We are a university team entering a lunar mining contest, and we need a machine for the practice pit and for the contest itself.
Please design a remote-driven mining rover with a digging arm, to these needs:

1. One machine this year.
2. It digs dry, loose soil, carries 10 kg a load and pours it out. It must reach 80 mm below the ground it stands on, and lift the whole digging head clear of an edge 600 mm high.
3. Contest rule: at the start, with the arm lowered, it fits in 1,500 mm length, 750 mm width and 750 mm height.
4. Under 50 kg without soil, because we lift it into the pit by hand.
5. It travels at 0.25 m/s or more. It must cut straight ahead, and steer with a full load on loose soil that gives a grip of about 0.6.
6. 24 V supply, no more than 400 W of rated drive power in all, and half an hour of work on a charge.
7. Contest rule: a red stop button with a 40 mm head, reached from outside, cuts every drive. Releasing it must start nothing. A loss of power must not drop the arm.
8. The soil is fine, abrasive dust. Keep it out of bearings and electrics. We want to charge without opening the body.
9. Materials, bought parts and outside work should stay near 5,000 euros. Our own hours are free.
10. We are a student metal workshop. There is no money for moulds or dies, and nobody here can weld thin aluminium.

**Design reasoning**

**What the pit asks**

I allow 42.4 kg for the rover, although its mass budget is 37 kg. With 10 kg of soil it then weighs 52.4 × 9.81 = 514 N. Three cases govern: cutting with the arm low, hauling and turning with a full load, and a winch that runs on against the arm's stop.

**Digging with little weight**

1. *A drum with one scoop.* A bucket needs a wrist that holds its mouth level through the whole lift. A bucket chain from 80 mm below ground to 600 mm above needs a loop of some 1.4 m, with every pin in abrasive dust. A drum has one sealed axis and keeps its soil behind a curved baffle. Turned forwards it cuts; turned backwards it pours.
2. *Drum size.* It is 436 mm across and 357 mm wide inside. 10 kg at about 1.5 kg/l is 6.7 l, a small part of its nearly 50 l.
3. *Drum drive.* Soil lying 150 mm off the axis asks 10 × 9.81 × 0.15 = 15 N m. A 30 N m gearmotor leaves 15 N m for cutting, or 56 N at the lip's 267 mm radius. The motor lies inside the core tube, fast to the right arm. An Oldham coupling drives the left hub, so the drum rests on its own two 6805 bearings and not on the gearbox.

**Four motors and no more**

4. *Two driven wheels under the middle.* Four driven wheels with drum and winch make six 100 W motors, 600 W against the 400 W allowed. Two wheels steered by their speed difference, plus four free outriggers, keep to four motors.
5. *Wheel drive.* The gearmotors give 20 N m at 24 rpm. For a loaded turn I estimate 314 N on the drive wheels and a needed grip of 0.59: 314 × 0.59 / 2 × 0.141 = 13 N m each. If one wheel took all 514 N, its outer 6004 bearing would see 514 × 65.5 / 28 = 1.2 kN, against a static rating of 5 kN.
6. *Ballast.* Two 2 litre water bottles hang behind the rear wall, 315 mm behind the axle. They give 4.2 × 9.81 × 0.315 = 13 N m, cost almost nothing and travel empty.

**Lifting the arm in dust**

7. *Rope tackle.* Arm, drum and soil weigh about 22 kg. All of it at the drum's axis, 695 mm out, would ask 22 × 9.81 × 0.695 = 150 N m. A linear actuator on a 100 mm lever needs 1.5 kN and runs its polished rod through dust. A 7 N m worm gearmotor with a six-part tackle does it with rope: 7 / 0.039 × 6 × 0.242 × 0.62 = 160 N m at the shortest lever, after sheave friction. The worm holds the arm without power. The price is that rope can't push the arm down.
8. *Upper stop.* Since the rope can't hold the arm back, two levers on the shoulder shaft meet rubber buffers at 44°; the limit switch ends the lift at 40°. A winch at its gearbox's limit of 14 N m gives 14 / 0.0482 × 6 × 0.404 × 0.62 = 437 N m. That is 437 / 2 / 0.094 = 2.3 kN on each buffer before the arm's weight is taken off, and about 6 mm of squeeze.
9. *Shoulder.* A 7075 tube, 28 by 18 mm, crosses the body in two 6805 bearings. At the winch's peak the tackle pulls 320 / 0.242 = 1.3 kN, about 0.7 kN a bearing against 2.6 kN static. A winch stalled against the upper stop is worse: the buffers' push and the tackle's pull add up to about 2.7 kN a bearing, just over that rating. The limit switch has to prevent it. Should it fail, the winch's current limit must keep the stall below 13 N m, or the shoulder needs stronger bearings.

**A body without welds**

10. *Sheet box and stock sections.* The body is a riveted box, 518 × 380 × 233 mm, of 1 to 2 mm 5052 sheet. Legs, struts, mast and arm are sawn 6063 box section. Where a bolt clamps right through a section, a crush sleeve or a fitted bush keeps the thin walls from caving in.
11. *Mast height.* A taller mast gives the tackle a longer lever, but the 750 mm rule caps it. The post tops stand 713 mm above ground with the rover level.

**Making one of each**

- Body sheets, brackets, drum end frames and blade: laser-cut, and folded where the shape asks for it. Drum shell: 0.8 mm sheet, laser-cut and rolled, to save mass at the arm's end.
- Box sections and angles: sawn and drilled in jigs.
- Axles, hubs, pivots, spool and sheaves: turned. Cheeks, motor plates, axle blocks and naves: milled.
- Drive wheels, spool shroud, coupling slider and stop pod: sintered PA12. Ribs and dish cost nothing extra there, and no mould is needed.
- Outrigger rims: 200 mm PVC drain pipe on M8 threaded rods. The price aim decides this and the water ballast.
- Bought: gearmotors, bearings, battery, contactor, stop button, switches, buffers, radio and camera.

**Power, wires and dust**

- A 24 V, 10 Ah pack holds 240 Wh. It feeds a 40 A fuse, a contactor and one board with four motor bridges.
- The stop button on the left post breaks the contactor's coil. The bridges stay off until the operator arms them again.
- Wheel leads pass glands in the floor. The drum's three wires leave the right rail through a grommet, loop at the shoulder and follow the right arm into the hollow pivot.
- Felt rings guard the bearings of the drive wheels and the drum; the other ball bearings rely on their own seals. The six acetal sheaves turn on bare pins, open to the dust; they need shields, which aren't drawn yet. Felt lips wipe the rope at the lid. A capped socket in the left side plate takes the charger.

**Assembly and service**

1. Rivet the bearers under the floor and mount the electrics. Add the end walls and left side.
2. Pass the shoulder shaft in with its levers, then close the right side.
3. Press each drive wheel's bearings onto its axle on the bench, so that no press load reaches a gearbox. Bolt on drives, wheels and outriggers.
4. Fit mast, battery and winch, try the stop circuit, and close the lid.
5. Build the drum outwards from its motor, put the arm sides round it, and join them with the two bars.
6. Lash on the blocks and reeve the rope. Slide the lid forwards again to plug in the drum's wires, then tape on the bottles.

The lid slides off forwards with the rope reeved. To reach the drum's motor, the left arm side comes off and then the left drum end unscrews.

**Check against the brief**

- One machine: met; no piece needs a mould or die.
- 10 kg load: lifting is to be tested. It asks 150 N m and the winch gives 160, with the sheaves' friction only estimated. I estimate that about 20 kg would tip it forward, and the drum has room for more. So the board limits the winch's current: it still lifts 10 kg but stalls well short of 20 kg; the setting has to be found by test.
- 80 mm below ground: met with the front outriggers standing on their rims: about 134 mm on the cleats' tips, and 115 mm with the cleats sunk in. The spokes' ends stand 12 mm proud of the rims; where they don't sink in, they take 12 × 696 / 368 = 23 mm and leave 115 − 23 = 92 mm. That is why the lower limit switch lets the arm down to 38° below its middle place: 3° less would cost 695 × (sin 24° − sin 21°) = 34 mm and fall short there. Standing level, the lip reaches some 26 mm below the ground.
- Clear of 600 mm: met, about 710 mm under the lip at the upper switch. How the soil falls past the outriggers is to be tested.
- Length: met, under 1,490 mm at any arm and scoop angle.
- Width: not assured. It is drawn at exactly 750 mm over the drive wheels, with nothing to spare for tolerances; wheels and cleats must become narrower.
- Height: met by 2 mm as drawn. The tolerances from the cleats to the post tops and the button have yet to be added up; if they come to more, both must be lowered. With the arm lowered the rover leans on its front outriggers and stands 748 mm high on a hard floor, at the post tops and at the stop button. Posts 10 mm taller would stand at 748 + 10 × cos 9° = 758 mm and break the rule. Propped level, it is 720 mm. The cords' loose ends hang below the crossbar. The low crossbar and the arm's deep reach cost lift: the tackle's lever is 242 mm at its shortest and gives 160 N m, still above 150.
- Under 50 kg: met on the 37 kg budget and on the 42 kg allowance; to be weighed.
- 0.25 m/s: met without slip, 24 / 60 × 2π × 0.121 = 0.30 m/s even with the cleats sunk in. In loose soil 18% slip would use that up; if a trial shows more, the wheels need faster gearing.
- Cutting ahead: to be tested; estimated grip needed 0.43.
- Steering loaded: to be tested; 0.59 needed of 0.6, and only with the arm up. With the drum full and low it can't turn. If the wheels slip with the arm up, more ballast has to go behind the axle.
- 24 V, 400 W, half an hour: met, with 7 W for coil and 5 V supply (400 + 7) × 0.5 = 204 Wh of 240.
- Stop button, no restart, arm held: met. The red 40 mm head opens the contactor that feeds all four bridges, these wait to be armed, and the worm locks itself.
- Dust: missed at the sheaves' pins until they are shielded; elsewhere seals provided, to be tested. Charging with the lid on: met.
- Price: not costed; the parts list must be priced against the 5,000 euros before we order. Pipe rims, water ballast, stock sections and four motors serve it.
- Workshop: met, no welds.

Two more weak spots: the shoulder bearings have no reserve if the winch stalls against the upper stop; and with the arm up and the drum empty, a hard start rocks the rover onto its rear outriggers. The buffers then catch the arm. The board must ramp the wheel motors up gently enough to keep the rover off its rear outriggers. That ramp isn't in the design yet; how gently is to be tested.

design.py (build123d, millimetres) builds the pieces and their assembly, and ends with product, the parts list, where each made piece names the folder of its shop programs. Its other words: bodies: what moves as one, the first standing still; joins: how the copies of a body hold; joints: a tree, each at 0 in the pose drawn; stops: copies that meet at the end of a range; couples: gears, screws, belts and cables; rolls: how it runs on the floor; cables: drawn only; order: each copy with the way it comes from, and how far; show: about six seconds of the product at work; along: threaded on before the wire is fixed; wobbles: wheels off centre; digs: goes into the ground; yearly: how many are made in a year; spec: the ratings, loads, sizes and flows of such a product; drives: what moves each axis; tools: tool points with their payload. Part 1 of 5:

FILE: design.py
"""Drum-type lunar mining rover: two cleated drive wheels, four outriggers, a winch-lifted arm and a one-scoop drum."""

import math
from collections import defaultdict
from contextlib import contextmanager

from build123d import *


# Places are in the chassis: origin in the middle of the drive axle, x towards the drum, y to the left, z up.
# A size named _Y is a distance from the middle plane and holds for both sides.
RIGHT, LEFT, REAR, FRONT = -1, 1, -1, 1
SIDES, ENDS = (RIGHT, LEFT), (REAR, FRONT)


def sin(degrees):
    return math.sin(math.radians(degrees))


def cos(degrees):
    return math.cos(math.radians(degrees))


def polar(radius, degrees):
    return radius * cos(degrees), radius * sin(degrees)


# Standard parts
CLEAR = {3: 3.4, 4: 4.5, 5: 5.5, 6: 6.6, 8: 9, 10: 11}  # ISO 273 medium
COARSE = {3: 0.5, 4: 0.7, 5: 0.8, 6: 1, 8: 1.25, 10: 1.5}
TAP_DRILL = {3: 2.5, 4: 3.3, 5: 4.2, 6: 5, 8: 6.8}
BUTTON_HEAD = {3: (5.7, 1.65, 2), 4: (7.6, 2.2, 2.5), 5: (9.5, 2.75, 3), 6: (10.5, 3.3, 4), 8: (14, 4.4, 5)}  # ISO 7380: across, high, key
CAP_HEAD = {5: (8.5, 5, 4), 6: (10, 6, 5)}  # ISO 4762
NUT = {3: (5.5, 2.4, 4), 4: (7, 3.2, 5), 5: (8, 4.7, 6.2), 6: (10, 5.2, 7), 8: (13, 6.8, 9.2), 10: (16, 8.4, 11.4)}  # across flats, high, high with nylon insert
WASHER = {5: (5.3, 15, 1), 6: (6.4, 18, 1.6)}  # ISO 7093: bore, outside, thick
BEARING = {6000: (10, 15.1, 26, 8), 6004: (20, 27, 42, 12), 6805: (25, 28.8, 37, 7)}  # bore, inner ring, outside, wide
CIRCLIP = {26: (27.2, 1.2, 1.3, 2.8), 42: (44.5, 1.75, 1.85, 4.1)}  # DIN 472 by bore: groove, thick, groove wide, ring wide
KEYWAY = {12: (4, 1.5, 1.8), 14: (5, 2, 2.3), 20: (6, 2.5, 2.8)}  # DIN 6885 by shaft: wide, key above the shaft, deep in the hub
SCREW_LENGTHS, LONGEST_BUTTON = (6, 8, 10, 12, 16, 20, 25, 30, 35, 40, 45, 50, 55, 60, 70, 80, 95), 60
RIVET_LENGTHS = {6: 3, 8: 5, 10: 6.5, 12: 8.5}  # and the most that each grips
RIVET_D, RIVET_HOLE, RIVET_HEAD, RIVET_BULB = 4, 4.1, 8.4, 5.8
GROMMET_HOLE, GROMMET_D, GROMMET_BARB, GROMMET_LIP = 20, 24, 21.6, 2  # the plugs pass the bare hole; the slit grommet is then closed round their wires
PG7_HOLE, PG7_THREAD, PG7_PITCH, PG7_IN, PG7_H, PG7_FLATS, PG7_BORE = 12.7, 12.5, 1.27, 7, 21, 15, 7.3  # cable gland, DIN 40430; a lead is passed through before it gets its plug
PG7_RING, PG7_HEX, PG7_SEAL, PG7_SEAL_L, PG7_NUT = 1, 5, 9.5, 10, (18, 5)
POWER_LEAD, SIGNAL_LEAD, STOP_CORE = 4.5, 3, 1.5
CLINCH_STUD_D, CLINCH_STUD_L = 3, 10
TAPPING_D, TAPPING_L, TAPPING_HEAD, TAPPING_HEAD_H, TAPPING_PILOT = 2.9, 9.5, 5.5, 2.4, 2.2
CLINCH_HOLE, CLINCH_D, CLINCH_H, CLINCH_SHANK = 6.4, 8.7, 2, 0.9  # self-clinching nut M5
RIVET_NUT_HOLE, RIVET_NUT_HEAD, RIVET_NUT_HEAD_T, RIVET_NUT_L, RIVET_NUT_THREAD = 6, 9, 1, 8.7, 4.5  # M4, flat head, as set
FELT_D, FELT_RUNS_ON, FELT_SQUEEZE, FELT_T = 42, 25, 0.1, 4
LEAD_IN, SLIP = 0.5, 0.04  # chamfer of turned edges; play of a shaft in its bore
PRESS_SHAFT, PRESS, PRESS_ACETAL = 0.01, 0.02, 0.06  # interference of a bearing on its shaft, in aluminium and in acetal
CRUSH_D, CRUSH_WALL, CRUSH_HOLE, CRUSH_PLAY = 10, 1.5, 10.2, 0.1  # sleeves that carry a bolt's clamp through a box section or plastic
END_WASHER_D, END_WASHER_T = 30, 5

# Body
WALL_X = {REAR: -250, FRONT: 268}
BODY_Y, BODY_LOW, BODY_TOP = 190, 130, 313
SIDE_T, SHEET_T, PLATE_T, LID_T = 2, 1.5, 3, 1
FLANGE, FLANGE_RIVET = 20, 11.5  # height of folded edges, and their rivet line
RAIL_W, RAIL_H, RAIL_WALL, CROSS_RAIL_WALL, RAIL_FRONT = 25, 50, 1.5, 2, 290
RAIL_REAR = WALL_X[REAR] + SHEET_T + RAIL_W
RAIL_PLUG_T, RAIL_PLUG_DEEP = 5, 17  # shuts a rail's front end
RAIL_Y, RAIL_Z, DECK = BODY_Y - RAIL_W / 2, BODY_TOP + RAIL_H / 2, BODY_TOP + RAIL_H
RAIL_RIVET_Y, RAIL_RIVETS = 175, (-190, -10, 215)
CROSS_RAIL_X, CROSS_RAIL_ACCESS = RAIL_REAR - RAIL_W / 2, 11  # its two screws go in from above, through holes under the lid
INSIDE_Y, FLOOR_TOP = BODY_Y - SIDE_T, BODY_LOW + SHEET_T
FLOOR_RIVETS, WALL_FOOT_RIVETS, WALL_RIVETS = (-185, -20, 150), (-75, 75), (215, 255, 295)
CORNER_TAB, CORNER_TAB_LOW, CORNER_RIVET = 46, 245, 38  # the front wall's flanges widen at the top for a second pair of rivets
LID_SCREWS, LID_REAR_SCREW_Y = (-150, 60, 258), 128
LID_Z = DECK + RIVET_NUT_HEAD_T  # it sits on the rivet nuts' heads, which limit the seal's squeeze
LID_TOP = LID_Z + LID_T
SEAL_W, SEAL_T, SEAL_EDGE = 6, 1.5, 1
WIRE_PORT = (10, 332)  # the drum's wires leave the right rail here
TUBE, TUBE_WALL = 25, 2  # uprights, bearers, struts and mast posts
TUBE_Y = BODY_Y + TUBE / 2

# Drive legs
UPRIGHT_X, UPRIGHT_LOW, UPRIGHT_TOP, UPRIGHT_BOLTS = 72, -62, 240, (166, 208)
BEARER_Z, BEARER_RIVETS = BODY_LOW - TUBE / 2, (-172, -112, -18, 18, 172)  # one holds the floor down beside the winch
STAY_FOOT_Z, STAY_TOP_Y, STAY_W = -50, 22, 18
STAY_L = math.hypot(TUBE_Y - STAY_TOP_Y, BEARER_Z - STAY_FOOT_Z)
MOTOR_PLATE_H, MOTOR_PLATE_T, MOTOR_PLATE_RECESS, MOTOR_PLATE_BOLT = 80, 8, 2, 25
MOTOR_PLATE_L = 2 * UPRIGHT_X + TUBE
MOTOR_PLATE_BOLTS = [(e * UPRIGHT_X, k * MOTOR_PLATE_BOLT) for e in ENDS for k in (-1, 1)]

# Planetary gearmotors, face at z = 0
WHEEL_MOTOR = dict(d=52, gear=78, can_d=42, can=74, pilot=32, pcd=40, shaft=12, out=28, key=(9, 25))
DRUM_MOTOR = dict(d=62, gear=80, can_d=52, can=95, pilot=40, pcd=52, shaft=14, out=39, key=(11, 37))
PILOT_H, ENCODER_L, MOTOR_THREAD, MOTOR_PIN = 3, 18, 12, 6

# Wheel drive, along its axis from the gearbox's face
DRIVE_Y = BODY_Y + TUBE
HOUSING_AT = MOTOR_PLATE_T - MOTOR_PLATE_RECESS
HOUSING_FLANGE, HOUSING_FLANGE_T, HOUSING_D, HOUSING_L, HOUSING_PCD = 74, 10, 52, 78, 62
HOUSING_SEAT, HOUSING_THROAT, HOUSING_RECESS, HOUSING_RECESS_H = 30, 35, 50, 6
SPACER_L = 16
HOUSING_GROOVE = HOUSING_SEAT + 2 * BEARING[6004][3] + SPACER_L
AXLE_AT, AXLE_D, SOCKET_D, SOCKET_DEEP = HOUSING_AT + 1, BEARING[6004][0], 26, 25
RUN_OUT_D, RUN_OUT_AT = 6, 21.5  # the socket's keyway is slotted into this cross hole, where the chips break
SOCKET_L = HOUSING_AT + HOUSING_SEAT - AXLE_AT
HUB_AT = HOUSING_AT + HOUSING_GROOVE + SPACER_L
HUB_FLANGE, HUB_FLANGE_T, HUB_PILOT, HUB_L, HUB_PCD = 74, 8, 32, 38, 62
AXLE_L, AXLE_KEY_L = HUB_AT + HUB_L - 1 - AXLE_AT, 28
AXLE_KEY_AT = AXLE_L - HUB_L / 2

# Drive wheel, from its inner edge
WHEEL_Y, WHEEL_W, WHEEL_R, WHEEL_WALL = 270, 105, 122, 5
WHEEL_WEB = DRIVE_Y + HUB_AT + HUB_FLANGE_T - WHEEL_Y
WEB_D, WEB_T, BOSS_D, BOSS_TOP = 96, 13, 46, 82
SPOKES, SPOKE_T, SPOKE_AT_RIM = 8, 4, 66  # ribs on a dished disc, with a round window between each two
DISH_T, DISH_AT_RIM, DISH_WINDOW_D, DISH_WINDOW_R = 2.5, 30, 48, 84
CLEATS, CLEAT_BASE, CLEAT_H, CLEAT_T = 12, 30, 20, 2
CLEAT_SEAT = WHEEL_R - 1  # flats on the rim
CLEAT_RIVETS = [(-8, 13), (8, 13), (-44, 22), (44, 22)]  # along the cleat from its middle, and from its heel
SPOKE_TURN = 180 / CLEATS / 2
HUB_SCREWS = [polar(HUB_PCD / 2, SPOKE_TURN + 180 / SPOKES + 90 * k) for k in range(4)]

# Outriggers; a strut is measured from its wheel's axis
OVERHANG, OUTRIGGER_Z, STRUT_SLOPE = 100, {REAR: 34, FRONT: 15}, 48
OUTRIGGER_X = {e: WALL_X[e] + e * OVERHANG for e in ENDS}
STRUT_FOOT, STRUT_TOP, STRUT_BOLTS, STRUT_BRACE = -22, 243, (195, 225), 50
BRACE, BRACE_WALL, BRACE_END, APEX_AT, APEX_Y = 20, 1.5, 12, 115, 16
BRACE_L = math.hypot(TUBE_Y - APEX_Y, APEX_AT - STRUT_BRACE)
APEX_W, APEX_LIP, APEX_TOP, APEX_BOLT_Z, APEX_BOLT_Y = 70, 15, 160, 149, 22
APEX_BLOCK = (50, 25, 28)
BLOCK, BLOCK_T, BLOCK_SLOT = 60, 30, TUBE + 0.2
BLOCK_POCKET, BLOCK_POCKET_AT = (52, 11), (BLOCK + BLOCK_SLOT) / 4  # in each flank, on the wheel's side
RIM_D, RIM_WALL, RIM_W, RIM_Y = 200, 5, 120, 252
RIM_SPARE_HOLES, RIM_SPARE_AT, RIM_SPARE_D = (60, 120, 240, 300), 98, 4
NAVE, NAVE_W, NAVE_L, NAVE_LIP, NAVE_THROAT, NAVE_SPAN, ROD_AT = 70, 50, 30, 3, 22, 6, 38
NAVE_Y, NAVE_SEAT = RIM_Y + ROD_AT - NAVE_L / 2, BEARING[6000][2] - PRESS_ACETAL
NAVE_GROOVE = NAVE_LIP + 2 * BEARING[6000][3] + NAVE_SPAN
ROD_D, ROD_L, ROD_IN, ROD_APART = 8, 95, 18, 34  # four spokes in two parallel pairs; twice a turn they carry the wheel in bending
SEAT_D, SEAT_T, SEAT_SLOPE = 18, 3.5, 10  # the spokes meet the rim off square; a taper seat under each nut lies flat on the pipe
ROD_TURN = {(REAR, LEFT): 78, (REAR, RIGHT): 96, (FRONT, LEFT): 141, (FRONT, RIGHT): 141}
RODS = [(way, k * ROD_APART / 2) for way in (-1, 1) for k in (-1, 1)]
STUB_SPIGOT, STUB_SPIGOT_L, STUB_COLLAR, STUB_COLLAR_L, STUB_D, STUB_NECK = 14, TUBE - 0.5, 34, 6, 18, 14.5
STUB_SEAT = NAVE_Y + NAVE_LIP - DRIVE_Y
STUB_END = STUB_SEAT + NAVE_GROOVE - NAVE_LIP - 0.5

# The rover rocks forward on its drive axle until the front outriggers stand; the rear pair is in the air
AXLE_HEIGHT = math.hypot(CLEAT_SEAT + CLEAT_H, CLEAT_BASE / 2)
CLEAT_TIP = math.degrees(math.atan2(CLEAT_BASE / 2, CLEAT_SEAT + CLEAT_H))
ROCK = math.degrees(math.atan2(OUTRIGGER_Z[FRONT], OUTRIGGER_X[FRONT]) + math.asin((AXLE_HEIGHT - RIM_D / 2) / math.hypot(OUTRIGGER_X[FRONT], OUTRIGGER_Z[FRONT])))

# Mast and tackle
POST_X, POST_Y, POST_TOP = WALL_X[REAR] - TUBE / 2, 122, 571
POST_BOLTS = (BODY_LOW + FLANGE_RIVET, RAIL_Z)
CROSSBAR_Z, CROSSBAR_H, CROSSBAR_T = 545, 30, 15
CROSSBAR_X, CROSSBAR_TAPE = POST_X - (TUBE + CROSSBAR_T) / 2, -80
ROPE_D, CORD_D, TIE_D = 5, 4, 2
ARM_BLOCKS, MAST_BLOCKS, DEAD_END = (-100, 0, 100), (-40, 27), 103  # where the cords are lashed along the top bar and the crossbar
SHEAVE_D, SHEAVE_ROOT, SHEAVE_W, SHEAVE_GROOVE, SHEAVE_FLARE = 38, 26, 15.4, 6, 20
PIN_D, PIN_L, PIN_THREAD, PIN_HOLE = 8, 20, 11, 8.1  # shoulder screw ISO 7379; its shoulder spans both cheeks, so its nut can't pinch the sheave
HANGER_W, CHEEK_WALL = 50, 2  # a slice of box section, which closes round the sheave too tightly for the rope to leave
HANGER_TAIL, HANGER_EYE, HANGER_PIN, HANGER_NOSE = 22, 31, 56, 68  # from the middle of the bar that it is lashed to
EYE_MOUTH = 10.5  # countersunk, where the lashing bends into the eye
LEAD_X, LEAD_Z, LEAD_BOLTS = -229, 498, (-14, 14)
LEAD_Y = POST_Y - (TUBE + PIN_L) / 2
KEEPER = (TUBE, 44, PIN_L - 2 * CHEEK_WALL)  # between the lead plates, 2 mm from the sheave's rim
# Loose ends of the lashings, by y and z; all hang below the crossbar, since the height limit is close above it
CORD_ENDS = ([(52, 528), (47, 516), (36, 502), (14, 511), (2, 528)], [(46, 528), (38, 519), (22, 518), (12, 528)], [(-38, 525), (-35, 512), (-57, 500)], [(-45, 525), (-80, 517), (-114, 505)])

# The stop button faces up from a pod on the left post, 748 mm above the ground and clear of wheels, rope and arm
POD_AT, POD_TURN, POD_W, POD_R, POD_WALL, POD_LOW, POD_TOP = (POST_X + 45, POST_Y + 56), 45, 48, 4.5, 2, LEAD_Z - 26, 537
POD_FOOT_H, POD_FOOT_T, POD_WEB = 2 * (LEAD_Z - POD_LOW), 6, 8
POD_SCREWS = [(a * (POD_W / 2 - POD_R), b * (POD_W / 2 - POD_R)) for a in (-1, 1) for b in (-1, 1)]
STOP_HOLE, STOP_PANEL_T = 22.3, 2

# Winch
WINCH_X, WINCH_Z = -180, 200
WORM_BOX, WORM_BOX_T, WORM_CAN, WORM_CAN_L, WORM_CAN_AT, WORM_DROP = 80, 34, 60, 110, 45, 28
WORM_PCD, WORM_PILOT, WORM_SHAFT, WORM_OUT, WORM_KEY = 50.8, 24, 12, 28, (7, 27)
WORM_SCREWS = [polar(WORM_PCD / 2, 90 + 120 * k) for k in range(3)]
WINCH_BRACKET_W, WINCH_BRACKET_TOP, WINCH_FOOT = 120, 60, 58
WINCH_BOLTS = [(x, y) for x in (-43, 43) for y in (20, 47)]
# The spool is narrow, so that the rope pulls over the gearbox's shaft and runs within 1.5 degrees of straight; four layers at full lift
SPOOL_D, SPOOL_FLANGE, SPOOL_FLANGE_T, SPOOL_W, SPOOL_AT = 64, 110, 3, 21, 7
SPOOL_L = SPOOL_W + 2 * SPOOL_FLANGE_T
SPOOL_WINDOWS, SPOOL_WINDOW_D, SPOOL_WINDOW_R, SPOOL_THREAD_R = 5, 14, 21.5, 18
WINCH_Y = LEAD_Y - SPOOL_AT - SPOOL_L / 2  # the gearbox's face
SHROUD_GAP, SHROUD_WALL, SHROUD_EAR, SHROUD_EAR_T, CHIMNEY_W, CHIMNEY_LEAN = 1.5, 1.5, 17, 4, 26, 20
SHROUD_SCREWS = [polar(67, a) for a in (135, 315)]
ROPE_SLOT_W, ROPE_SLOT_END = 16, -184  # open to the lid's rear edge, so that the lid slides off forward with the rope reeved
WIPER_W, WIPER_FRONT, WIPER_SLIT, WIPER_SQUEEZE = 44, -168, 1, 0.5

# Shoulder
SHOULDER, ARM_RANGE, ARM_TOP = (25, 281), (-38, 44), 40  # the high switch ends the lift at ARM_TOP; the range ends on the buffers
SHAFT_D, SHAFT_BORE, SHAFT_SEAT, SHAFT_Y, SHAFT_HOLE = 28, 18, BEARING[6805][0], 298, 35.1
RING_SEAT = BEARING[6805][2] - PRESS
CHEEK_H, CHEEK_T, CHEEK_TAIL, CHEEK_THROAT = 50, 10, 128, 33
CHEEK_BOLTS = [(x, z) for x in (-102, -82) for z in (-15, 15)]
CHEEK_SEAT_Y = BODY_Y + CHEEK_T - BEARING[6805][3]
PILOT_D, PILOT_BORE, PILOT_OUT, PILOT_IN, PILOT_PRESS = 35, 30, 1.8, 2.5, 0.06  # a ring that centres the cheek in the side plate
SLEEVE_D, SLEEVE_NECK_L, SLEEVE_PLAY, COLLAR_D, COLLAR_L = 40, 20, 0.4, 48, 11
RING_D, RING_W, RING_HUB, RING_L, RING_GAP, RING_AT = 51, 10, 42, 18, 0.8, 1  # angle encoder
READER, READER_SCREWS = (25, 35, 10), [(RING_D / 2 + RING_GAP + 17, z) for z in (-14, 14)]

# Upper stop, inside each side plate: at the end of the range a lever on the shaft hangs plumb and meets a buffer. The pair catches an arm that tips back,
# and bears the stalled winch, 437 N m, with 2.2 kN and 6 mm each
LEVER_T, LEVER_HUB, LEVER_HUB_R, LEVER_L, LEVER_TIP = 20, 46, 12, 118, 12
LEVER_Y, LEVER_AT = INSIDE_Y - RING_AT - RING_L - LEVER_T / 2, -90 - ARM_RANGE[1]
BUFFER_D, BUFFER_H, BUFFER_PLATE, BUFFER_THREAD, BUFFER_STUD, BUFFER_BUSH, BUFFER_Z = 50, 30, 2.5, 10, 28, 9, sum(UPRIGHT_BOLTS) / 2
STOP_ANGLE, STOP_ANGLE_T, STOP_ANGLE_L, STOP_ANGLE_X = 50, 6, 70, SHOULDER[0] + BUFFER_H

# Inductive limit switches: they trip as an edge of the left lever passes 2 mm over their middle
LIMIT, LIMIT_R, LIMIT_SCREW = (17, 17, 17), 60, 13
LEVER_AT_LIMIT = LEVER_TIP + (LEVER_HUB / 2 - LEVER_TIP) * (LEVER_L - LIMIT_R) / (LEVER_L - LEVER_HUB / 2)  # its width there
LIMIT_ANGLES = (LEVER_AT + ARM_RANGE[0] - math.degrees(math.asin(LEVER_AT_LIMIT / LIMIT_R)), LEVER_AT + ARM_TOP)

# Arm; the lower link is measured from the shoulder, the upper one from the knee
LINK, LINK_WALL, LINK_Y, LINK_END = 40, 2, 265, 24
BUSH = (30, LINK - 2 * LINK_WALL - 0.2, 35)  # fills a link round its pivot, and is sawn to suit it
PIVOT_SCREWS = (-9, 9)  # two pairs of screws pin a drum pivot's wall and end short of its bore, which stays free for the wires
LOWER_L, LOWER_SLOPE, UPPER_L, UPPER_SLOPE = 440, 66, 480, -16
KNEE_TURN = LOWER_SLOPE - UPPER_SLOPE
KNEE = (SHOULDER[0] + LOWER_L * cos(LOWER_SLOPE), SHOULDER[1] + LOWER_L * sin(LOWER_SLOPE))
DRUM_AT = (KNEE[0] + UPPER_L * cos(UPPER_SLOPE), KNEE[1] + UPPER_L * sin(UPPER_SLOPE))
HORN_BOLTS, LOWER_BOLT, UPPER_BOLTS, KNEE_LEG, TIE_W = (360, 415), 280, (45, 160), 178, 9
HORN_FOOT, HORN_TOP, HORN_MITRE, HORN_SPARE_HOLE, PEAK_T = 345, 508, 30, (475, -8), 2
HORN_Y = LINK_Y - LINK - PEAK_T
CROSS, CROSS_AT, TOP_BAR, TOP_BAR_AT, TOP_BAR_Y = 30, 398, 20, 505, 275
TAPE_W, TAPE_T, LOWER_TAPES, UPPER_TAPES = 48, 0.6, (76, 130, 222), (218, 272, 395)
KNEE_TAPE, CROSS_TIES, TOP_BAR_TIES = 429, (-44, -156, -173), (-135, -145)
BAR_TAPE, BAR_TAPE_W, BAR_TAPE_GAP = 30, 20, 20  # tape built up on each side of a lashing keeps it in place
WIRE_D, WIRE_LINE = 3, 12  # the drum's three wires, and their place beside the link's middle
WIRE_BORE_R = 3.2
WIRE_BORES = [polar(WIRE_BORE_R, 120 * k) for k in range(3)]  # grommets and bung close on each wire by itself

# Drum; angles run from the front upward
DRUM_Y, DRUM_R, RING_R, END_T, WINDOW_T = 182, 218, 192, 2, 1.5
DRUM_IN_Y = DRUM_Y - END_T - WINDOW_T
END_SPOKES, END_SPOKE_W, END_HUB_R = (64, 184, 304), 18, 50
SHELL_R, SHELL_T, SHELL_GAP, SEAM_RIVET = 214, 0.8, 0.04, 3  # gap and rivet line in degrees from a panel's edge
SHELL_START, PANEL, MOUTH_PANEL = 274, 135, 42
PANEL_TABS, MOUTH_TABS, SEAM_RIVETS = (12, 67.5, 123), (10, 33), (-135, -45, 45, 135)
STRAP_ARC, STRAP_Y = 11, 150
TAB, TAB_T, TAB_L, TAB_RIVET = 20, 2, 16, 12
BAFFLE_AT, BAFFLE_R, BAFFLE_START, BAFFLE_ARC, BAFFLE_TABS = (-54, -5), 176, 238, 168, (24, 97, 158)
BAFFLE_RIVET, STRAP_EDGE = 4, 8  # a strap closes the seam between mouth panel and baffle
RIM_TAPES, SHELL_TAPES, RIM_TAPE_R, SHELL_TAPE_Y = (23, 49, 226, 257, 314, 328, 351), (185, 203), 168, 141
BLADE_ANGLE = SHELL_START + SEAM_RIVET
BLADE_T, BLADE_HEEL, BLADE_KNEE, BLADE_LIP, BLADE_RAKE, BLADE_BEVEL, BLADE_EAR = 2, 10, 243, 50, 70, 25, 220
SCOOP_ARM_W, SCOOP_ARM_T, SCOOP_ARM, SCOOP_ARM_SCREWS, BLADE_SCREW = 25, 10, (140, 260), (152, 204), 230
CORE_D, CORE_WALL, CORE_SCREWS = 90, 1.5, (30, 150, 270)
TUBE_LIP = 2  # the shoulders on hubs, motor pivot and motor cap, against which the faced ends of core tube and can stand square
PLUG_L, PLUG_PILOT, PLUG_PILOT_L, PLUG_PCD, PLUG_SCREW_AT = 20, 52, 8, 70, 8
PLUG_D, PLUG_Y = CORE_D - 2 * CORE_WALL - 0.3, DRUM_IN_Y - PLUG_L
PLUG_SCREWS = [polar(PLUG_PCD / 2, 60 * k) for k in range(6)]
# Oldham coupling: a steel dog on the gearbox's shaft, a slider, and a pocket in the left hub, so that the drum rests on its own two bearings only
DOG, POCKET_BOSS, POCKET_DEEP = (30, 20, 30), 76, 14
SLIDER, SLIDER_L, SLIDER_R, SLIDER_END, SLIDER_PLAY, SLIDER_FLOAT, SLIDER_END_PLAY = 50, 20, 6, 3, 0.2, 2, 0.8
SLIDER_AT, DOG_AT = PLUG_Y - SLIDER_END_PLAY - SLIDER_L, PLUG_Y - 2 * SLIDER_END_PLAY - SLIDER_END - DOG[2]
CAN_D, CAN_WALL, CAN_SCREWS = 70, 1.5, (0, 90, 180, 270)
CAP_D, CAP_SPIGOT, FLANGE_Y = CAN_D - 2 * CAN_WALL - 0.3, 14, PLUG_Y - 2
CAP_T, CAN_REAR, CAN_FACE = CAP_SPIGOT + TUBE_LIP, TUBE_LIP - FLANGE_Y, DOG_AT + DOG[2] - DRUM_MOTOR["out"]
CAN_L = CAN_FACE + CAP_SPIGOT - CAN_REAR
PIVOT_BORE, PIVOT_Y, PIVOT_SEAT_Y, PIVOT_COLLAR_L = 16, 310, DRUM_IN_Y - BEARING[6805][3], 6
BUNG_L, BUNG_RIM, BUNG_RIM_T = 10, 20, 2
INDEX_D, INDEX_L, INDEX_HOLE, INDEX_R, INDEX_ANGLE, MAGNET_T = 6, 18, 6.1, 25, 135, 3  # a Hall switch finds a magnet in the right hub when the scoop is down

# Ballast bottles
BOTTLE_R, BOTTLE_LOW, BOTTLE_H, BOTTLE_HEEL, BOTTLE_SHOULDER, BOTTLE_NECK = 55, 140, 320, 38, 212, 28
CAP_OUT, CAP_H, WRAP_T, WRAP_TOP = 30, 20, 1, 252
BOTTLE_X, BOTTLE_Y = POST_X - TUBE / 2 - (BOTTLE_R + WRAP_T) * cos(45), POST_Y + TUBE / 2 + (BOTTLE_R + WRAP_T) * sin(45)
SLING_WALL_Y, SLING_SIDE_X, SLING_END_X = 80, -165, -108
POST_TAPE, POST_TAPE_R = (366, 400), 40  # a band from each bottle's shoulder round its post

# Electrics
BATTERY, BATTERY_AT = (180, 110, 80), (-122, 82)
BATTERY_OUTLET, BATTERY_GLAND, GLAND_D = (75, -35), (75, 35), 12
STRAP_W, STRAP_FOOT, STRAP_TONGUE, STRAP_PLAY, PAD_T = 80, 22, 30, 0.3, 4
STRAP_BOLTS = [(0, s * (BATTERY[1] / 2 + 15)) for s in SIDES]
FUSE, FUSE_AT, FUSE_SCREW = (50, 24, 22), (0, 112), 20
STOP_FUSE, STOP_FUSE_AT, STOP_FUSE_SCREW = (36, 14, 20), (46, 112), 14
CONTACTOR, CONTACTOR_AT, CONTACTOR_SCREW = (45, 40, 48), (155, 140), 28
RADIO, RADIO_AT, RADIO_SCREW = (90, 56, 22), (175, -125), 36
EAR_W, EAR_T = 14, 3
BOARD, BOARD_AT, STANDOFF_H = (200, 120, 1.6), (142, 20), 10
BOARD_HOLES = [(x, y) for x in (-94, 0, 94) for y in (-54, 54)]
BOARD_Z = FLOOR_TOP + STANDOFF_H
MOTOR_PLUGS = {"right wheel": (-72, -50), "left wheel": (-28, -50), "winch": (28, -50), "drum": (72, -50)}
SIGNAL_PLUGS = {"right wheel": (-78, 52), "left wheel": (-60, 52), "drum": (-42, 52), "angle": (-20, 52), "limits": (24, 52), "winch": (54, 52), "radio": (78, 52)}
# Both 24 V limit switches share one plug, of a wider pitch than those of the 5 V sensors: they can't be swapped, and no 5 V lead fits their socket
SUPPLY_PLUG, WAYS = (88, 36), {"angle": "Three-way", "drum": "Five-way", "limits": "Six-way"}
SOCKETS = {SUPPLY_PLUG: "Supply", **{at: "Motor" for at in MOTOR_PLUGS.values()}, **{at: WAYS.get(name, "Four-way") for name, at in SIGNAL_PLUGS.items()}}
# XT60, Phoenix MSTB 5.08, JST XH and, with six ways, JST VH: the socket's length, width and height, and the top of its plug
CONNECTOR = {"Supply": (15.5, 8, 8, 24), "Motor": (12, 8.6, 12, 22), "Three-way": (9.9, 5.8, 7, 10), "Four-way": (12.4, 5.8, 7, 10), "Five-way": (14.9, 5.8, 7, 10),
             "Six-way": (23.7, 8.5, 10.9, 16.5)}
SOCKET_WALL, SOCKET_FLOOR, SUPPLY_PITCH, SUPPLY_PIN, MOTOR_PITCH, LIMITS_PITCH, LIMITS_PIN = 0.8, 2, 7.2, 4.5, 5.08, 3.96, 1.7
FLOOR_PORTS = {(side, d): (end * 14, side * 22) for side in SIDES for end, d in zip(ENDS, (POWER_LEAD, SIGNAL_LEAD))}  # a gland for each lead of the wheel motors
STOP_PORT = (-125, 245)  # the stop button's lead enters the left side plate here
CHARGE_AT, CHARGE_HOLE, CHARGE_D, CHARGE_FRONT, CHARGE_BACK = (-125, 180), 16.2, 16, 11.5, 12  # below it; GX16 panel socket, M16 x 1
CAMERA, CAMERA_AT, CAMERA_SCREW, CAMERA_PORT = (34, 34, 28), (0, 290), 24, 10
AERIAL_AT, AERIAL_HOLE, SMA_D, SMA_PITCH = (-90, 230), 6.5, 6.35, 25.4 / 36  # SMA bulkhead, 1/4-36


# ---------------------------------------------------------------- features

X, Y, Z = Vector(1, 0, 0), Vector(0, 1, 0), Vector(0, 0, 1)
UP = (Align.CENTER, Align.CENTER, Align.MIN)
DOWN = (Align.CENTER, Align.CENTER, Align.MAX)


def hole(at, along, d, depth, **finish):
    """A drilled hole; finish is tap and tap_depth, ream, countersink, or blind for the drill's point."""
    return dict(at=Vector(at), along=Vector(along), d=d, depth=depth, **finish)


def tapped(at, along, size, depth, through=False):
    """A blind thread is drilled three pitches deeper than it is tapped."""
    return hole(at, along, TAP_DRILL[size], depth + (0 if through else 3 * COARSE[size]), tap=size, tap_depth=depth, blind=not through)


def across(x, axis, size, d, aside=(0, 0, 0), **finish):
    """A hole through both walls of a tube that lies along x."""
    return hole(X * x + Vector(aside) + axis * (size / 2), -axis, d, size, **finish)


def sleeved(x, axis, size, screw):
    """A bolt's hole through a box section. Its crush sleeve goes in through the wall towards axis, which the mating piece or a washer then covers."""
    return across(x, axis, size, CLEAR[screw], sleeve=True)


def radial(radius, angle, z):
    """A point on a cylinder about z, and the way into it."""
    return Vector(*polar(radius, angle), z), -Vector(*polar(1, angle), 0)


def drill(holes):
    for h in holes:
        d = h.get("ream", h["d"])
        with Locations(Plane(h["at"], z_dir=h["along"])):
            with Locations((0, 0, -1)):
                Cylinder(d / 2, h["depth"] + 1, align=UP, mode=Mode.SUBTRACT)
                if "tap" in h:
                    Cylinder(h["tap"] / 2, h["tap_depth"] + 1, align=UP, mode=Mode.SUBTRACT)
            if "countersink" in h:
                Cone(h["countersink"] / 2, 0, h["countersink"] / 2, align=UP, mode=Mode.SUBTRACT)
            if h.get("blind"):
                with Locations((0, 0, h["depth"])):
                    Cone(d / 2, 0, 0.3 * d, align=UP, mode=Mode.SUBTRACT)


def circles(points, d):
    with Locations(*points):
        Circle(d / 2, mode=Mode.SUBTRACT)


def contour(steps, inside=False):
    """(radius, z) corners of steps (diameter, from, to), with a lead-in on every edge that stands out."""
    points, way = [], -1 if inside else 1
    for k, (d, low, high) in enumerate(steps):
        for z, other, inward in ((low, steps[k - 1] if k else None, 1), (high, steps[k + 1] if k + 1 < len(steps) else None, -1)):
            edge = LEAD_IN if other is None else min(LEAD_IN, max(way * (d - other[0]) / 2 - 0.5, 0))
            points += [(d / 2 - way * edge, z), (d / 2, z + inward * edge)][::inward] if edge else [(d / 2, z)]
    return points


def half_section(outside, inside=()):
    """The section of a turned piece, from its steps outside and inside."""
    bore = contour(inside, True) if inside else [(0, outside[0][1]), (0, outside[-1][2])]
    with BuildSketch(Plane.XZ) as section:
        Polygon(*contour(outside), *bore[::-1], align=None)
    return section.sketch


def folded(plane, points, t):
    """The section of sheet along a middle line, bent at a radius of one thickness."""
    with BuildSketch(plane) as section:
        with BuildLine():
            FilletPolyline(*points, radius=1.5 * t)
        trace(line_width=t)
    return section.sketch


def flange(edge, out, up, width, height, t):
    """An edge folded up square; edge is the middle of the line where the underside leaves the flat."""
    with BuildSketch(Plane(edge, x_dir=out, z_dir=out.cross(up))) as section:
        with BuildLine():
            RadiusArc((0, 0), (2 * t, 2 * t), -2 * t)
            Polyline((2 * t, 2 * t), (2 * t, height), (t, height), (t, 2 * t))
            RadiusArc((t, 2 * t), (0, t), t)
            Line((0, t), (0, 0))
        make_face()
    extrude(section.sketch, amount=width / 2, both=True)


def keyway(shaft, length):
    """A hub's keyway towards +x, from z = 0."""
    wide, _, deep = KEYWAY[shaft]
    Box(shaft / 2 + deep, wide, length, align=(Align.MIN, Align.CENTER, Align.MIN), mode=Mode.SUBTRACT)


def box_tube(stock):
    """A length of box section along x, sawn and drilled."""
    with BuildPart() as tube:
        with BuildSketch(Plane.YZ.offset(stock["start"] - stock["w"])):
            Rectangle(stock["w"], stock["h"])
            Rectangle(stock["w"] - 2 * stock["wall"], stock["h"] - 2 * stock["wall"], mode=Mode.SUBTRACT)
        extrude(amount=stock["end"] - stock["start"] + 2 * stock["w"])
        for x, mitre, way in ((stock["start"], stock["mitres"][0], 1), (stock["end"], stock["mitres"][1], -1)):
            split(bisect_by=Plane((x, 0, 0), z_dir=Vector(cos(mitre), -sin(mitre), 0) * way))
        drill(stock["holes"])
    return tube.part


def angle_bar(stock):
    """A length of angle along x, its heel on the axis, sawn and drilled."""
    with BuildPart() as bar:
        with BuildSketch(Plane.YZ.offset(stock["start"])):
            Rectangle(stock["w"], stock["wall"], align=Align.MIN)
            Rectangle(stock["wall"], stock["h"], align=Align.MIN)
        extrude(amount=stock["end"] - stock["start"])
        drill(stock["holes"])
    return bar.part


def round_tube(stock):
    """A length of round tube along z, sawn and drilled."""
    with BuildPart() as tube:
        with BuildSketch(Plane.XY.offset(stock["start"])):
            Circle(stock["w"] / 2)
            Circle(stock["w"] / 2 - stock["wall"], mode=Mode.SUBTRACT)
        extrude(amount=stock["end"] - stock["start"])
        drill(stock["holes"])
    return tube.part


def cut_list(w, h, wall, start, end, holes, mitres=(0, 0)):
    mouths = [hole(bolt["at"], bolt["along"], CRUSH_HOLE, wall) for bolt in holes if "sleeve" in bolt]
    return dict(w=w, h=h, wall=wall, start=start, end=end, holes=holes + mouths, mitres=mitres)


def crush_sleeve(inside):
    """Its cut list, for a section that is this wide inside: it stands on one wall and reaches through the other."""
    wall = BRACE_WALL if inside == BRACE - 2 * BRACE_WALL else TUBE_WALL
    return cut_list(CRUSH_D, CRUSH_D, CRUSH_WALL, 0, inside + wall - CRUSH_PLAY, [])


def make_crush_sleeve(inside):
    return round_tube(crush_sleeve(inside))


def rolled(sheet):
    """A sheet rolled about z, from +x onward; its rivet holes are (angle, z)."""
    with BuildPart() as panel:
        with BuildSketch(Plane.XZ.rotated((0, 0, sheet["start"]))):
            with Locations((sheet["radius"] - SHELL_T / 2, 0)):
                Rectangle(SHELL_T, 2 * sheet["half"])
        revolve(axis=Axis.Z, revolution_arc=sheet["end"] - sheet["start"])
        drill([hole(*radial(sheet["radius"], a, z), RIVET_HOLE, 2 * SHELL_T) for a, z in sheet["holes"]])
    return panel.part


# ---------------------------------------------------------------- body

def strut_axes(end):
    """Up along a strut, and square to it on its upper side."""
    return Vector(-end * cos(STRUT_SLOPE), 0, sin(STRUT_SLOPE)), Vector(end * sin(STRUT_SLOPE), 0, cos(STRUT_SLOPE))


def on_strut(end, along, above=0, y=0):
    u, n = strut_axes(end)
    return Vector(OUTRIGGER_X[end], y, OUTRIGGER_Z[end]) + u * along + n * above


def by_shoulder(points):
    return [(SHOULDER[0] + x, SHOULDER[1] + z) for x, z in points]


def limit_screws(angle):
    return [(LIMIT_R * cos(angle) - k * sin(angle), LIMIT_R * sin(angle) + k * cos(angle)) for k in (-LIMIT_SCREW, LIMIT_SCREW)]


LIMIT_STUDS = by_shoulder([p for a in LIMIT_ANGLES for p in limit_screws(a)])  # flush outside, where the cheek covers two
SIDE_RIVETS = [(x, BODY_LOW + FLANGE_RIVET) for x in FLOOR_RIVETS] + [(WALL_X[e] - e * FLANGE_RIVET, z) for e in ENDS for z in WALL_RIVETS]
SIDE_RIVETS += [(WALL_X[FRONT] - CORNER_RIVET, z) for z in WALL_RIVETS[1:]]


def make_side_plate(side):
    length, middle = WALL_X[FRONT] - WALL_X[REAR], (WALL_X[FRONT] + WALL_X[REAR]) / 2
    with BuildPart() as plate:
        with BuildSketch():
            with Locations((middle, BODY_LOW)):
                Rectangle(length, BODY_TOP - BODY_LOW - 2 * SIDE_T, align=(Align.CENTER, Align.MIN))
            circles(SIDE_RIVETS, RIVET_HOLE)
            circles([(e * UPRIGHT_X, z) for e in ENDS for z in UPRIGHT_BOLTS], CLEAR[6])
            circles([(on_strut(e, u).X, on_strut(e, u).Z) for e in ENDS for u in STRUT_BOLTS], CLEAR[6])
            circles([SHOULDER], SHAFT_HOLE)
            circles(by_shoulder(CHEEK_BOLTS), CLEAR[5])
            if side == LEFT:
                circles(by_shoulder(READER_SCREWS), CLEAR[3])
                circles(LIMIT_STUDS, CLINCH_STUD_D)
                circles([STOP_PORT], PG7_HOLE)
                circles([CHARGE_AT], CHARGE_HOLE)
        extrude(amount=SIDE_T)
        flange((middle, BODY_TOP - 2 * SIDE_T, 0), Y, Z, length - 2 * SIDE_T, RAIL_W, SIDE_T)
        drill([hole((x, BODY_TOP, BODY_Y - RAIL_RIVET_Y), -Y, RIVET_HOLE, SIDE_T) for x in RAIL_RIVETS])
        drill([hole((CROSS_RAIL_X, BODY_TOP, BODY_Y - RAIL_RIVET_Y), -Y, CLINCH_HOLE, SIDE_T)])
        if side == RIGHT:
            mirror(about=Plane.XY, mode=Mode.REPLACE)
    return plate.part


def around(centre, offsets):
    return [(centre[0] + x, centre[1] + y) for x, y in offsets]


def ears(reach):
    return [(0, -reach), (0, reach)]


WINCH_FLOOR_BOLTS = [(WINCH_X + x, -WINCH_Y - y) for x, y in WINCH_BOLTS]
FLOOR_UNITS = (("Fuse holder", FUSE_AT, FUSE_SCREW), ("Stop fuse", STOP_FUSE_AT, STOP_FUSE_SCREW), ("Contactor", CONTACTOR_AT, CONTACTOR_SCREW), ("Radio", RADIO_AT, RADIO_SCREW))
RAIL_NUTS = {RAIL_WALL: [(x, s * RAIL_Y) for x in LID_SCREWS for s in SIDES], CROSS_RAIL_WALL: [(CROSS_RAIL_X, s * LID_REAR_SCREW_Y) for s in SIDES]}
LID_HOLES = [p for points in RAIL_NUTS.values() for p in points]


def make_floor():
    rear, front = WALL_X[REAR] + 3 * SHEET_T, WALL_X[FRONT] - 3 * SHEET_T
    half, middle, line = INSIDE_Y - 2 * SHEET_T, (rear + front) / 2, FLANGE_RIVET
    with BuildPart() as floor:
        with BuildSketch():
            with Locations((middle, 0)):
                Rectangle(front - rear, 2 * half)
            circles([(e * UPRIGHT_X, y) for e in ENDS for y in BEARER_RIVETS], RIVET_HOLE)
            circles(WINCH_FLOOR_BOLTS + around(BATTERY_AT, STRAP_BOLTS), CLEAR[5])
            circles([p for _, at, reach in FLOOR_UNITS for p in around(at, ears(reach))], CLEAR[4])
            circles(around(BOARD_AT, BOARD_HOLES), CLEAR[3])
            circles(FLOOR_PORTS.values(), PG7_HOLE)
        extrude(amount=SHEET_T)
        for s in SIDES:
            flange((middle, s * half, 0), Y * s, Z, front - rear - 2 * SHEET_T, FLANGE, SHEET_T)
            drill([hole((x, s * INSIDE_Y, line), -Y * s, RIVET_HOLE, SHEET_T) for x in FLOOR_RIVETS])
        for e, x in ((REAR, rear), (FRONT, front)):
            flange((x, 0, 0), X * e, Z, 2 * half - 2 * SHEET_T, FLANGE, SHEET_T)
            drill([hole((x + 2 * e * SHEET_T, y, line), -X * e, RIVET_HOLE, SHEET_T) for y in WALL_FOOT_RIVETS])
        drill([hole((rear - 2 * SHEET_T, s * POST_Y, line), X, CLEAR[5], SHEET_T) for s in SIDES])
    return floor.part


def make_wall(end):
    half, notch = INSIDE_Y - 2 * SHEET_T, BODY_TOP - 2 * SIDE_T
    low, high = BODY_LOW + FLANGE + 1, notch - SHEET_T
    with BuildPart() as wall:
        with BuildSketch():
            with Locations((0, BODY_LOW)):
                Rectangle(2 * half, (DECK if end == REAR else notch) - BODY_LOW, align=(Align.CENTER, Align.MIN))
                if end == FRONT:  # narrower between the rails
                    Rectangle(2 * (BODY_Y - RAIL_W) - 1, DECK - 2 * SHEET_T - BODY_LOW, align=(Align.CENTER, Align.MIN))
            circles([(y, BODY_LOW + FLANGE_RIVET) for y in WALL_FOOT_RIVETS], RIVET_HOLE)
            circles([(s * APEX_BOLT_Y, OUTRIGGER_Z[end] + APEX_BOLT_Z) for s in SIDES], CLEAR[5])
            if end == REAR:
                circles([(s * POST_Y, z) for s in SIDES for z in POST_BOLTS], CLEAR[5])
            else:
                circles(around(CAMERA_AT, ears(CAMERA_SCREW)), CLEAR[4])
                circles([CAMERA_AT], CAMERA_PORT)
                circles([AERIAL_AT], AERIAL_HOLE)
        extrude(amount=SHEET_T)
        for s in SIDES:
            flange((s * half, (low + high) / 2, 0), X * s, Z, high - low, FLANGE, SHEET_T)
            drill([hole((s * INSIDE_Y, z, FLANGE_RIVET), -X * s, RIVET_HOLE, SHEET_T) for z in WALL_RIVETS])
            if end == FRONT:
                with Locations((s * (INSIDE_Y - SHEET_T / 2), CORNER_TAB_LOW, FLANGE)):
                    Box(SHEET_T, high - CORNER_TAB_LOW, CORNER_TAB - FLANGE, align=(Align.CENTER, Align.MIN, Align.MIN))
                drill([hole((s * INSIDE_Y, z, CORNER_RIVET), -X * s, RIVET_HOLE, SHEET_T) for z in WALL_RIVETS[1:]])
        if end == FRONT:
            flange((0, DECK - 2 * SHEET_T, 0), Y, Z, 2 * (BODY_Y - RAIL_W) - 1, FLANGE, SHEET_T)
    return wall.part


def make_lid():
    with BuildPart() as lid:
        with BuildSketch() as outline:
            with Locations(((WALL_X[REAR] + RAIL_FRONT) / 2, 0)):
                Rectangle(RAIL_FRONT - WALL_X[REAR], 2 * BODY_Y)
            with Locations((WALL_X[REAR], -LEAD_Y)):
                SlotOverall(2 * (ROPE_SLOT_END - WALL_X[REAR]), ROPE_SLOT_W, mode=Mode.SUBTRACT)
            fillet(outline.vertices().filter_by(lambda v: not WALL_X[REAR] + 1 < v.X < RAIL_FRONT - 1), 3)
            circles(LID_HOLES, CLEAR[4])
        extrude(amount=LID_T)
    return lid.part


def make_lid_seal():
    """Closed-cell foam on the rails and the front wall's folded edge, inside the lid's screws"""
    rear, front, half = RAIL_REAR, WALL_X[FRONT] - FLANGE + SEAL_EDGE, BODY_Y - RAIL_W + SEAL_EDGE
    with BuildPart() as seal:
        with BuildSketch():
            with Locations(((rear + front) / 2, 0)):
                RectangleRounded(front - rear + 2 * SEAL_W, 2 * (half + SEAL_W), 3)
                RectangleRounded(front - rear, 2 * half, 1, mode=Mode.SUBTRACT)
        extrude(amount=SEAL_T)
    return seal.part


def make_rope_wiper():
    """Two felt lips under the lid's slot: the rope parts them, and they wipe its dust off"""
    with BuildPart() as wiper:
        with BuildSketch():
            with Locations(((RAIL_REAR + WIPER_FRONT) / 2, 0)):
                RectangleRounded(WIPER_FRONT - RAIL_REAR, WIPER_W, 3)
            with Locations((RAIL_REAR, 0)):
                SlotOverall(2 * (ROPE_SLOT_END - RAIL_REAR), WIPER_SLIT, mode=Mode.SUBTRACT)
        extrude(amount=FELT_T)
    return wiper.part


def rail(side):
    holes = [hole((x, side * (RAIL_RIVET_Y - RAIL_Y), -RAIL_H / 2), Z, RIVET_HOLE, RAIL_WALL) for x in RAIL_RIVETS]
    holes += [hole((x, 0, RAIL_H / 2), -Z, RIVET_NUT_HOLE, RAIL_WALL) for x in LID_SCREWS]
    holes += [across(WIRE_PORT[0], Y, RAIL_W, GROMMET_HOLE, (0, 0, WIRE_PORT[1] - RAIL_Z))] * (side == RIGHT)
    return cut_list(RAIL_W, RAIL_H, RAIL_WALL, RAIL_REAR, RAIL_FRONT - RAIL_PLUG_T, holes)


CROSS_RAIL = cut_list(RAIL_W, RAIL_H, CROSS_RAIL_WALL, -BODY_Y, BODY_Y, [
    *[hole((s * RAIL_RIVET_Y, 0, -RAIL_H / 2), Z, CLEAR[5], CROSS_RAIL_WALL) for s in SIDES],
    *[hole((s * RAIL_RIVET_Y, 0, RAIL_H / 2), -Z, CROSS_RAIL_ACCESS, CROSS_RAIL_WALL) for s in SIDES],
    *[hole((s * LID_REAR_SCREW_Y, 0, RAIL_H / 2), -Z, RIVET_NUT_HOLE, CROSS_RAIL_WALL) for s in SIDES],
    *[sleeved(s * POST_Y, Y, RAIL_W, 5) for s in SIDES]])


def make_rail(side):
    return box_tube(rail(side))


def make_cross_rail():
    return box_tube(CROSS_RAIL)


# ---------------------------------------------------------------- drive legs and wheels

UPRIGHT = cut_list(TUBE, TUBE, TUBE_WALL, UPRIGHT_LOW, UPRIGHT_TOP, [
    *[sleeved(k * MOTOR_PLATE_BOLT, Z, TUBE, 6) for k in (-1, 1)], *[sleeved(z, -Z, TUBE, 6) for z in UPRIGHT_BOLTS], sleeved(STAY_FOOT_Z, Y, TUBE, 5)])
BEARER = cut_list(TUBE, TUBE, TUBE_WALL, 0.5 - BODY_Y, BODY_Y - 0.5, [
    *[hole((y, 0, TUBE / 2), -Z, RIVET_HOLE, TUBE_WALL) for y in BEARER_RIVETS],
    *[sleeved(s * STAY_TOP_Y, Y, TUBE, 5) for s in SIDES]])


def make_upright():
    return box_tube(UPRIGHT)


def make_bearer():
    return box_tube(BEARER)


def make_stay():
    with BuildPart() as stay:
        with BuildSketch():
            with Locations((STAY_L / 2, 0)):
                SlotCenterToCenter(STAY_L, STAY_W)
            circles([(0, 0), (STAY_L, 0)], CLEAR[5])
        extrude(amount=PLATE_T)
    return stay.part


def face_screws(motor):
    return [polar(motor["pcd"] / 2, 45 + 90 * k) for k in range(4)]


HOUSING_SCREWS = [polar(HOUSING_PCD / 2, 45 + 90 * k) for k in range(4)]

def make_motor_plate():
    with BuildPart() as plate:
        with BuildSketch():
            Rectangle(MOTOR_PLATE_L, MOTOR_PLATE_H)
            Circle(WHEEL_MOTOR["pilot"] / 2 + SLIP / 2, mode=Mode.SUBTRACT)
            circles(face_screws(WHEEL_MOTOR), CLEAR[5])
            circles(HOUSING_SCREWS, 5)  # M5
            circles(MOTOR_PLATE_BOLTS, CLEAR[6])
        extrude(amount=MOTOR_PLATE_T)
        with Locations((0, 0, HOUSING_AT)):  # centres the housing
            Cylinder(HOUSING_FLANGE / 2, MOTOR_PLATE_RECESS, align=UP, mode=Mode.SUBTRACT)
    return plate.part


HOUSING = ([(HOUSING_FLANGE - 0.1, 0, HOUSING_FLANGE_T), (HOUSING_D, HOUSING_FLANGE_T, HOUSING_L)],
           [(HOUSING_RECESS, 0, HOUSING_RECESS_H), (HOUSING_THROAT, HOUSING_RECESS_H, HOUSING_SEAT), (BEARING[6004][2] + SLIP / 2, HOUSING_SEAT, HOUSING_L)])  # the standing rings slide in
HOUSING_HOLES = [hole((*p, 0), Z, CLEAR[5], HOUSING_FLANGE_T) for p in HOUSING_SCREWS]


def make_housing():
    groove, _, wide, _ = CIRCLIP[42]
    with BuildPart() as housing:
        revolve(half_section(*HOUSING), Axis.Z)
        with Locations((0, 0, HOUSING_GROOVE)):
            Cylinder(groove / 2, wide, align=UP, mode=Mode.SUBTRACT)
        drill(HOUSING_HOLES)
    return housing.part


AXLE = [(SOCKET_D, 0, SOCKET_L), (AXLE_D + PRESS_SHAFT, SOCKET_L, HUB_AT - SPACER_L - AXLE_AT), (AXLE_D - SLIP, HUB_AT - SPACER_L - AXLE_AT, AXLE_L)]
AXLE_THREAD = tapped((0, 0, AXLE_L), -Z, 8, 18)
AXLE_SOCKET = hole((0, 0, 0), Z, WHEEL_MOTOR["shaft"] + SLIP, SOCKET_DEEP)
AXLE_RUN_OUT = hole((SOCKET_D / 2, 0, RUN_OUT_AT), -X, RUN_OUT_D, SOCKET_D / 2 - 4)
AXLE_KEY_FLOOR = AXLE_D / 2 + KEYWAY[AXLE_D][1] - KEYWAY[AXLE_D][0]


def make_axle():
    with BuildPart() as axle:
        revolve(half_section(AXLE), Axis.Z)
        drill([AXLE_THREAD, AXLE_SOCKET, AXLE_RUN_OUT])
        keyway(WHEEL_MOTOR["shaft"], RUN_OUT_AT)
        with BuildSketch(Plane.YZ.offset(AXLE_KEY_FLOOR)):
            with Locations((0, AXLE_KEY_AT)):
                SlotOverall(AXLE_KEY_L, KEYWAY[AXLE_D][0], rotation=90)
        extrude(amount=AXLE_D, mode=Mode.SUBTRACT)
    return axle.part


AXLE_SPACER = ([(FELT_RUNS_ON, 0, SPACER_L)], [(AXLE_D + 0.2, 0, SPACER_L)])
WHEEL_HUB = ([(HUB_FLANGE, 0, HUB_FLANGE_T), (HUB_PILOT, HUB_FLANGE_T, HUB_L)], [(AXLE_D, 0, HUB_L)])
WHEEL_HUB_HOLES = [tapped((*p, 0), Z, 5, HUB_FLANGE_T, True) for p in HUB_SCREWS]


def make_axle_spacer():
    with BuildPart() as spacer:
        revolve(half_section(*AXLE_SPACER), Axis.Z)
    return spacer.part


END_WASHER = ([(END_WASHER_D, 0, END_WASHER_T)], [(CLEAR[8], 0, END_WASHER_T)])


def make_end_washer():
    with BuildPart() as washer:
        revolve(half_section(*END_WASHER), Axis.Z)
    return washer.part


def make_wheel_hub():
    with BuildPart() as hub:
        revolve(half_section(*WHEEL_HUB), Axis.Z)
        keyway(AXLE_D, HUB_L)
        drill(WHEEL_HUB_HOLES)
    return hub.part


def make_felt_ring():
    with BuildPart() as ring:
        with BuildSketch():
            Circle(FELT_D / 2)
            Circle((FELT_RUNS_ON - FELT_SQUEEZE * (FELT_D - FELT_RUNS_ON)) / 2, mode=Mode.SUBTRACT)
        extrude(amount=FELT_T)
    return ring.part


def cleat_seat(k):
    """A cleat's place on the wheel: x along the wheel's axis, y from the heel, z outward."""
    return Rot(0, 0, 360 / CLEATS * k) * Location(Plane((CLEAT_SEAT, CLEAT_BASE / 2, WHEEL_W / 2), x_dir=Z, z_dir=X))


def make_drive_wheel():
    inner = WHEEL_R - WHEEL_WALL
    with BuildPart() as wheel:
        with BuildSketch():
            Circle(WHEEL_R)
            RegularPolygon(CLEAT_SEAT, CLEATS, major_radius=False, rotation=180 / CLEATS, mode=Mode.INTERSECT)
            with BuildSketch(mode=Mode.SUBTRACT):
                Circle(inner)
                RegularPolygon(CLEAT_SEAT - WHEEL_WALL, CLEATS, major_radius=False, rotation=180 / CLEATS, mode=Mode.INTERSECT)
        extrude(amount=WHEEL_W)
        dish = [(WEB_D / 2 - 1, WHEEL_WEB), (inner + 1, DISH_AT_RIM)]
        with BuildSketch(Plane.XZ):
            Polygon(*dish, *[(r, z + DISH_T) for r, z in dish[::-1]], align=None)
        revolve(axis=Axis.Z)
        with PolarLocations(DISH_WINDOW_R, SPOKES, SPOKE_TURN + 180 / SPOKES):
            Cylinder(DISH_WINDOW_D / 2, WHEEL_W, align=UP, mode=Mode.SUBTRACT)
        with Locations((0, 0, WHEEL_WEB)):
            Cylinder(WEB_D / 2, WEB_T, align=UP)
            Cylinder(BOSS_D / 2, BOSS_TOP - WHEEL_WEB, align=UP)
        with BuildSketch(*[Plane.XZ.rotated((0, 0, SPOKE_TURN + 360 / SPOKES * k)) for k in range(SPOKES)]):
            Polygon(*[(r, z + DISH_T / 2) for r, z in [(BOSS_D / 2 - 2, WHEEL_WEB), *dish]], (inner + 1, SPOKE_AT_RIM), (BOSS_D / 2 - 2, BOSS_TOP - 4), align=None)
        extrude(amount=SPOKE_T / 2, both=True)
        Cylinder(HUB_PILOT / 2 + 0.15, WHEEL_W, align=UP, mode=Mode.SUBTRACT)
        drill([hole((*p, WHEEL_WEB), Z, CRUSH_D + 0.3, WEB_T) for p in HUB_SCREWS])
        with Locations(*[cleat_seat(k) * Pos(x, y) for k in range(CLEATS) for x, y in CLEAT_RIVETS]):
            Cylinder(RIVET_HOLE / 2 + 0.05, 2 * WHEEL_WALL + 1, mode=Mode.SUBTRACT)
    return wheel.part


CLEAT = cut_list(CLEAT_BASE, CLEAT_H, CLEAT_T, -WHEEL_W / 2, WHEEL_W / 2, [hole((x, y, 0), Z, RIVET_HOLE, CLEAT_T) for x, y in CLEAT_RIVETS])


def make_cleat():
    return angle_bar(CLEAT)


# ---------------------------------------------------------------- outriggers

STRUT = cut_list(TUBE, TUBE, TUBE_WALL, STRUT_FOOT, STRUT_TOP, [
    across(0, Z, TUBE, STUB_SPIGOT), sleeved(STRUT_BRACE, Y, TUBE, 5), *[sleeved(u, -Z, TUBE, 6) for u in STRUT_BOLTS]])
STRUT_BRACE_TUBE = cut_list(BRACE, BRACE, BRACE_WALL, -BRACE_END, BRACE_L + BRACE_END, [sleeved(x, -Z, BRACE, 5) for x in (0, BRACE_L)])
RIM = cut_list(RIM_D, RIM_D, RIM_WALL, 0, RIM_W, [
    *[hole((way * RIM_D / 2, aside, ROD_AT), -X * way, CLEAR[ROD_D], 2 * RIM_WALL) for way, aside in RODS],
    *[hole(*radial(RIM_D / 2, a, RIM_SPARE_AT), RIM_SPARE_D, RIM_WALL + 1) for a in RIM_SPARE_HOLES]])
TAPER_SEAT = cut_list(SEAT_D, SEAT_D, (SEAT_D - CLEAR[ROD_D]) / 2, 0, SEAT_T, [], (SEAT_SLOPE, 0))
APEX_BLOCK_HOLES = [hole((s * APEX_Y, 0, 0), Z, CRUSH_D - 0.1, APEX_BLOCK[2]) for s in SIDES]


def make_strut():
    return box_tube(STRUT)


def make_brace():
    return box_tube(STRUT_BRACE_TUBE)


def make_rim():
    return round_tube(RIM)


def make_taper_seat():
    """Its slanted face rises towards +x; the nut bears on its top."""
    with BuildPart() as seat:
        with BuildSketch(Plane.XY.offset(SEAT_T)):
            Circle(SEAT_D / 2)
            Circle(CLEAR[ROD_D] / 2, mode=Mode.SUBTRACT)
        extrude(amount=-2 * SEAT_T)
        split(bisect_by=Plane.XY.rotated((0, -SEAT_SLOPE, 0)))
    return seat.part


def make_apex_bracket():
    """x runs out from the wall, z up from the outrigger's axis; the sloping leg lies in the struts' upper face."""
    middle = TUBE / 2 - PLATE_T / 2
    foot = Vector(WALL_X[FRONT], 0, OUTRIGGER_Z[FRONT])
    knee = on_strut(FRONT, (OVERHANG + middle * sin(STRUT_SLOPE) - PLATE_T / 2) / cos(STRUT_SLOPE), middle) - foot
    tip = on_strut(FRONT, APEX_AT - APEX_LIP, middle) - foot
    with BuildPart() as bracket:
        extrude(folded(Plane.XZ, [(PLATE_T / 2, APEX_TOP), (knee.X, knee.Z), (tip.X, tip.Z)], PLATE_T), amount=APEX_W / 2, both=True)
        drill([hole((0, s * APEX_BOLT_Y, APEX_BOLT_Z), X, CLEAR[5], PLATE_T + 1) for s in SIDES])
        drill([hole(on_strut(FRONT, APEX_AT, TUBE / 2, s * APEX_Y) - foot, -strut_axes(FRONT)[1], CLEAR[5], PLATE_T + 1) for s in SIDES])
    return bracket.part


def make_apex_block():
    with BuildPart() as block:
        Box(*APEX_BLOCK, align=UP)
        drill(APEX_BLOCK_HOLES)
    return block.part
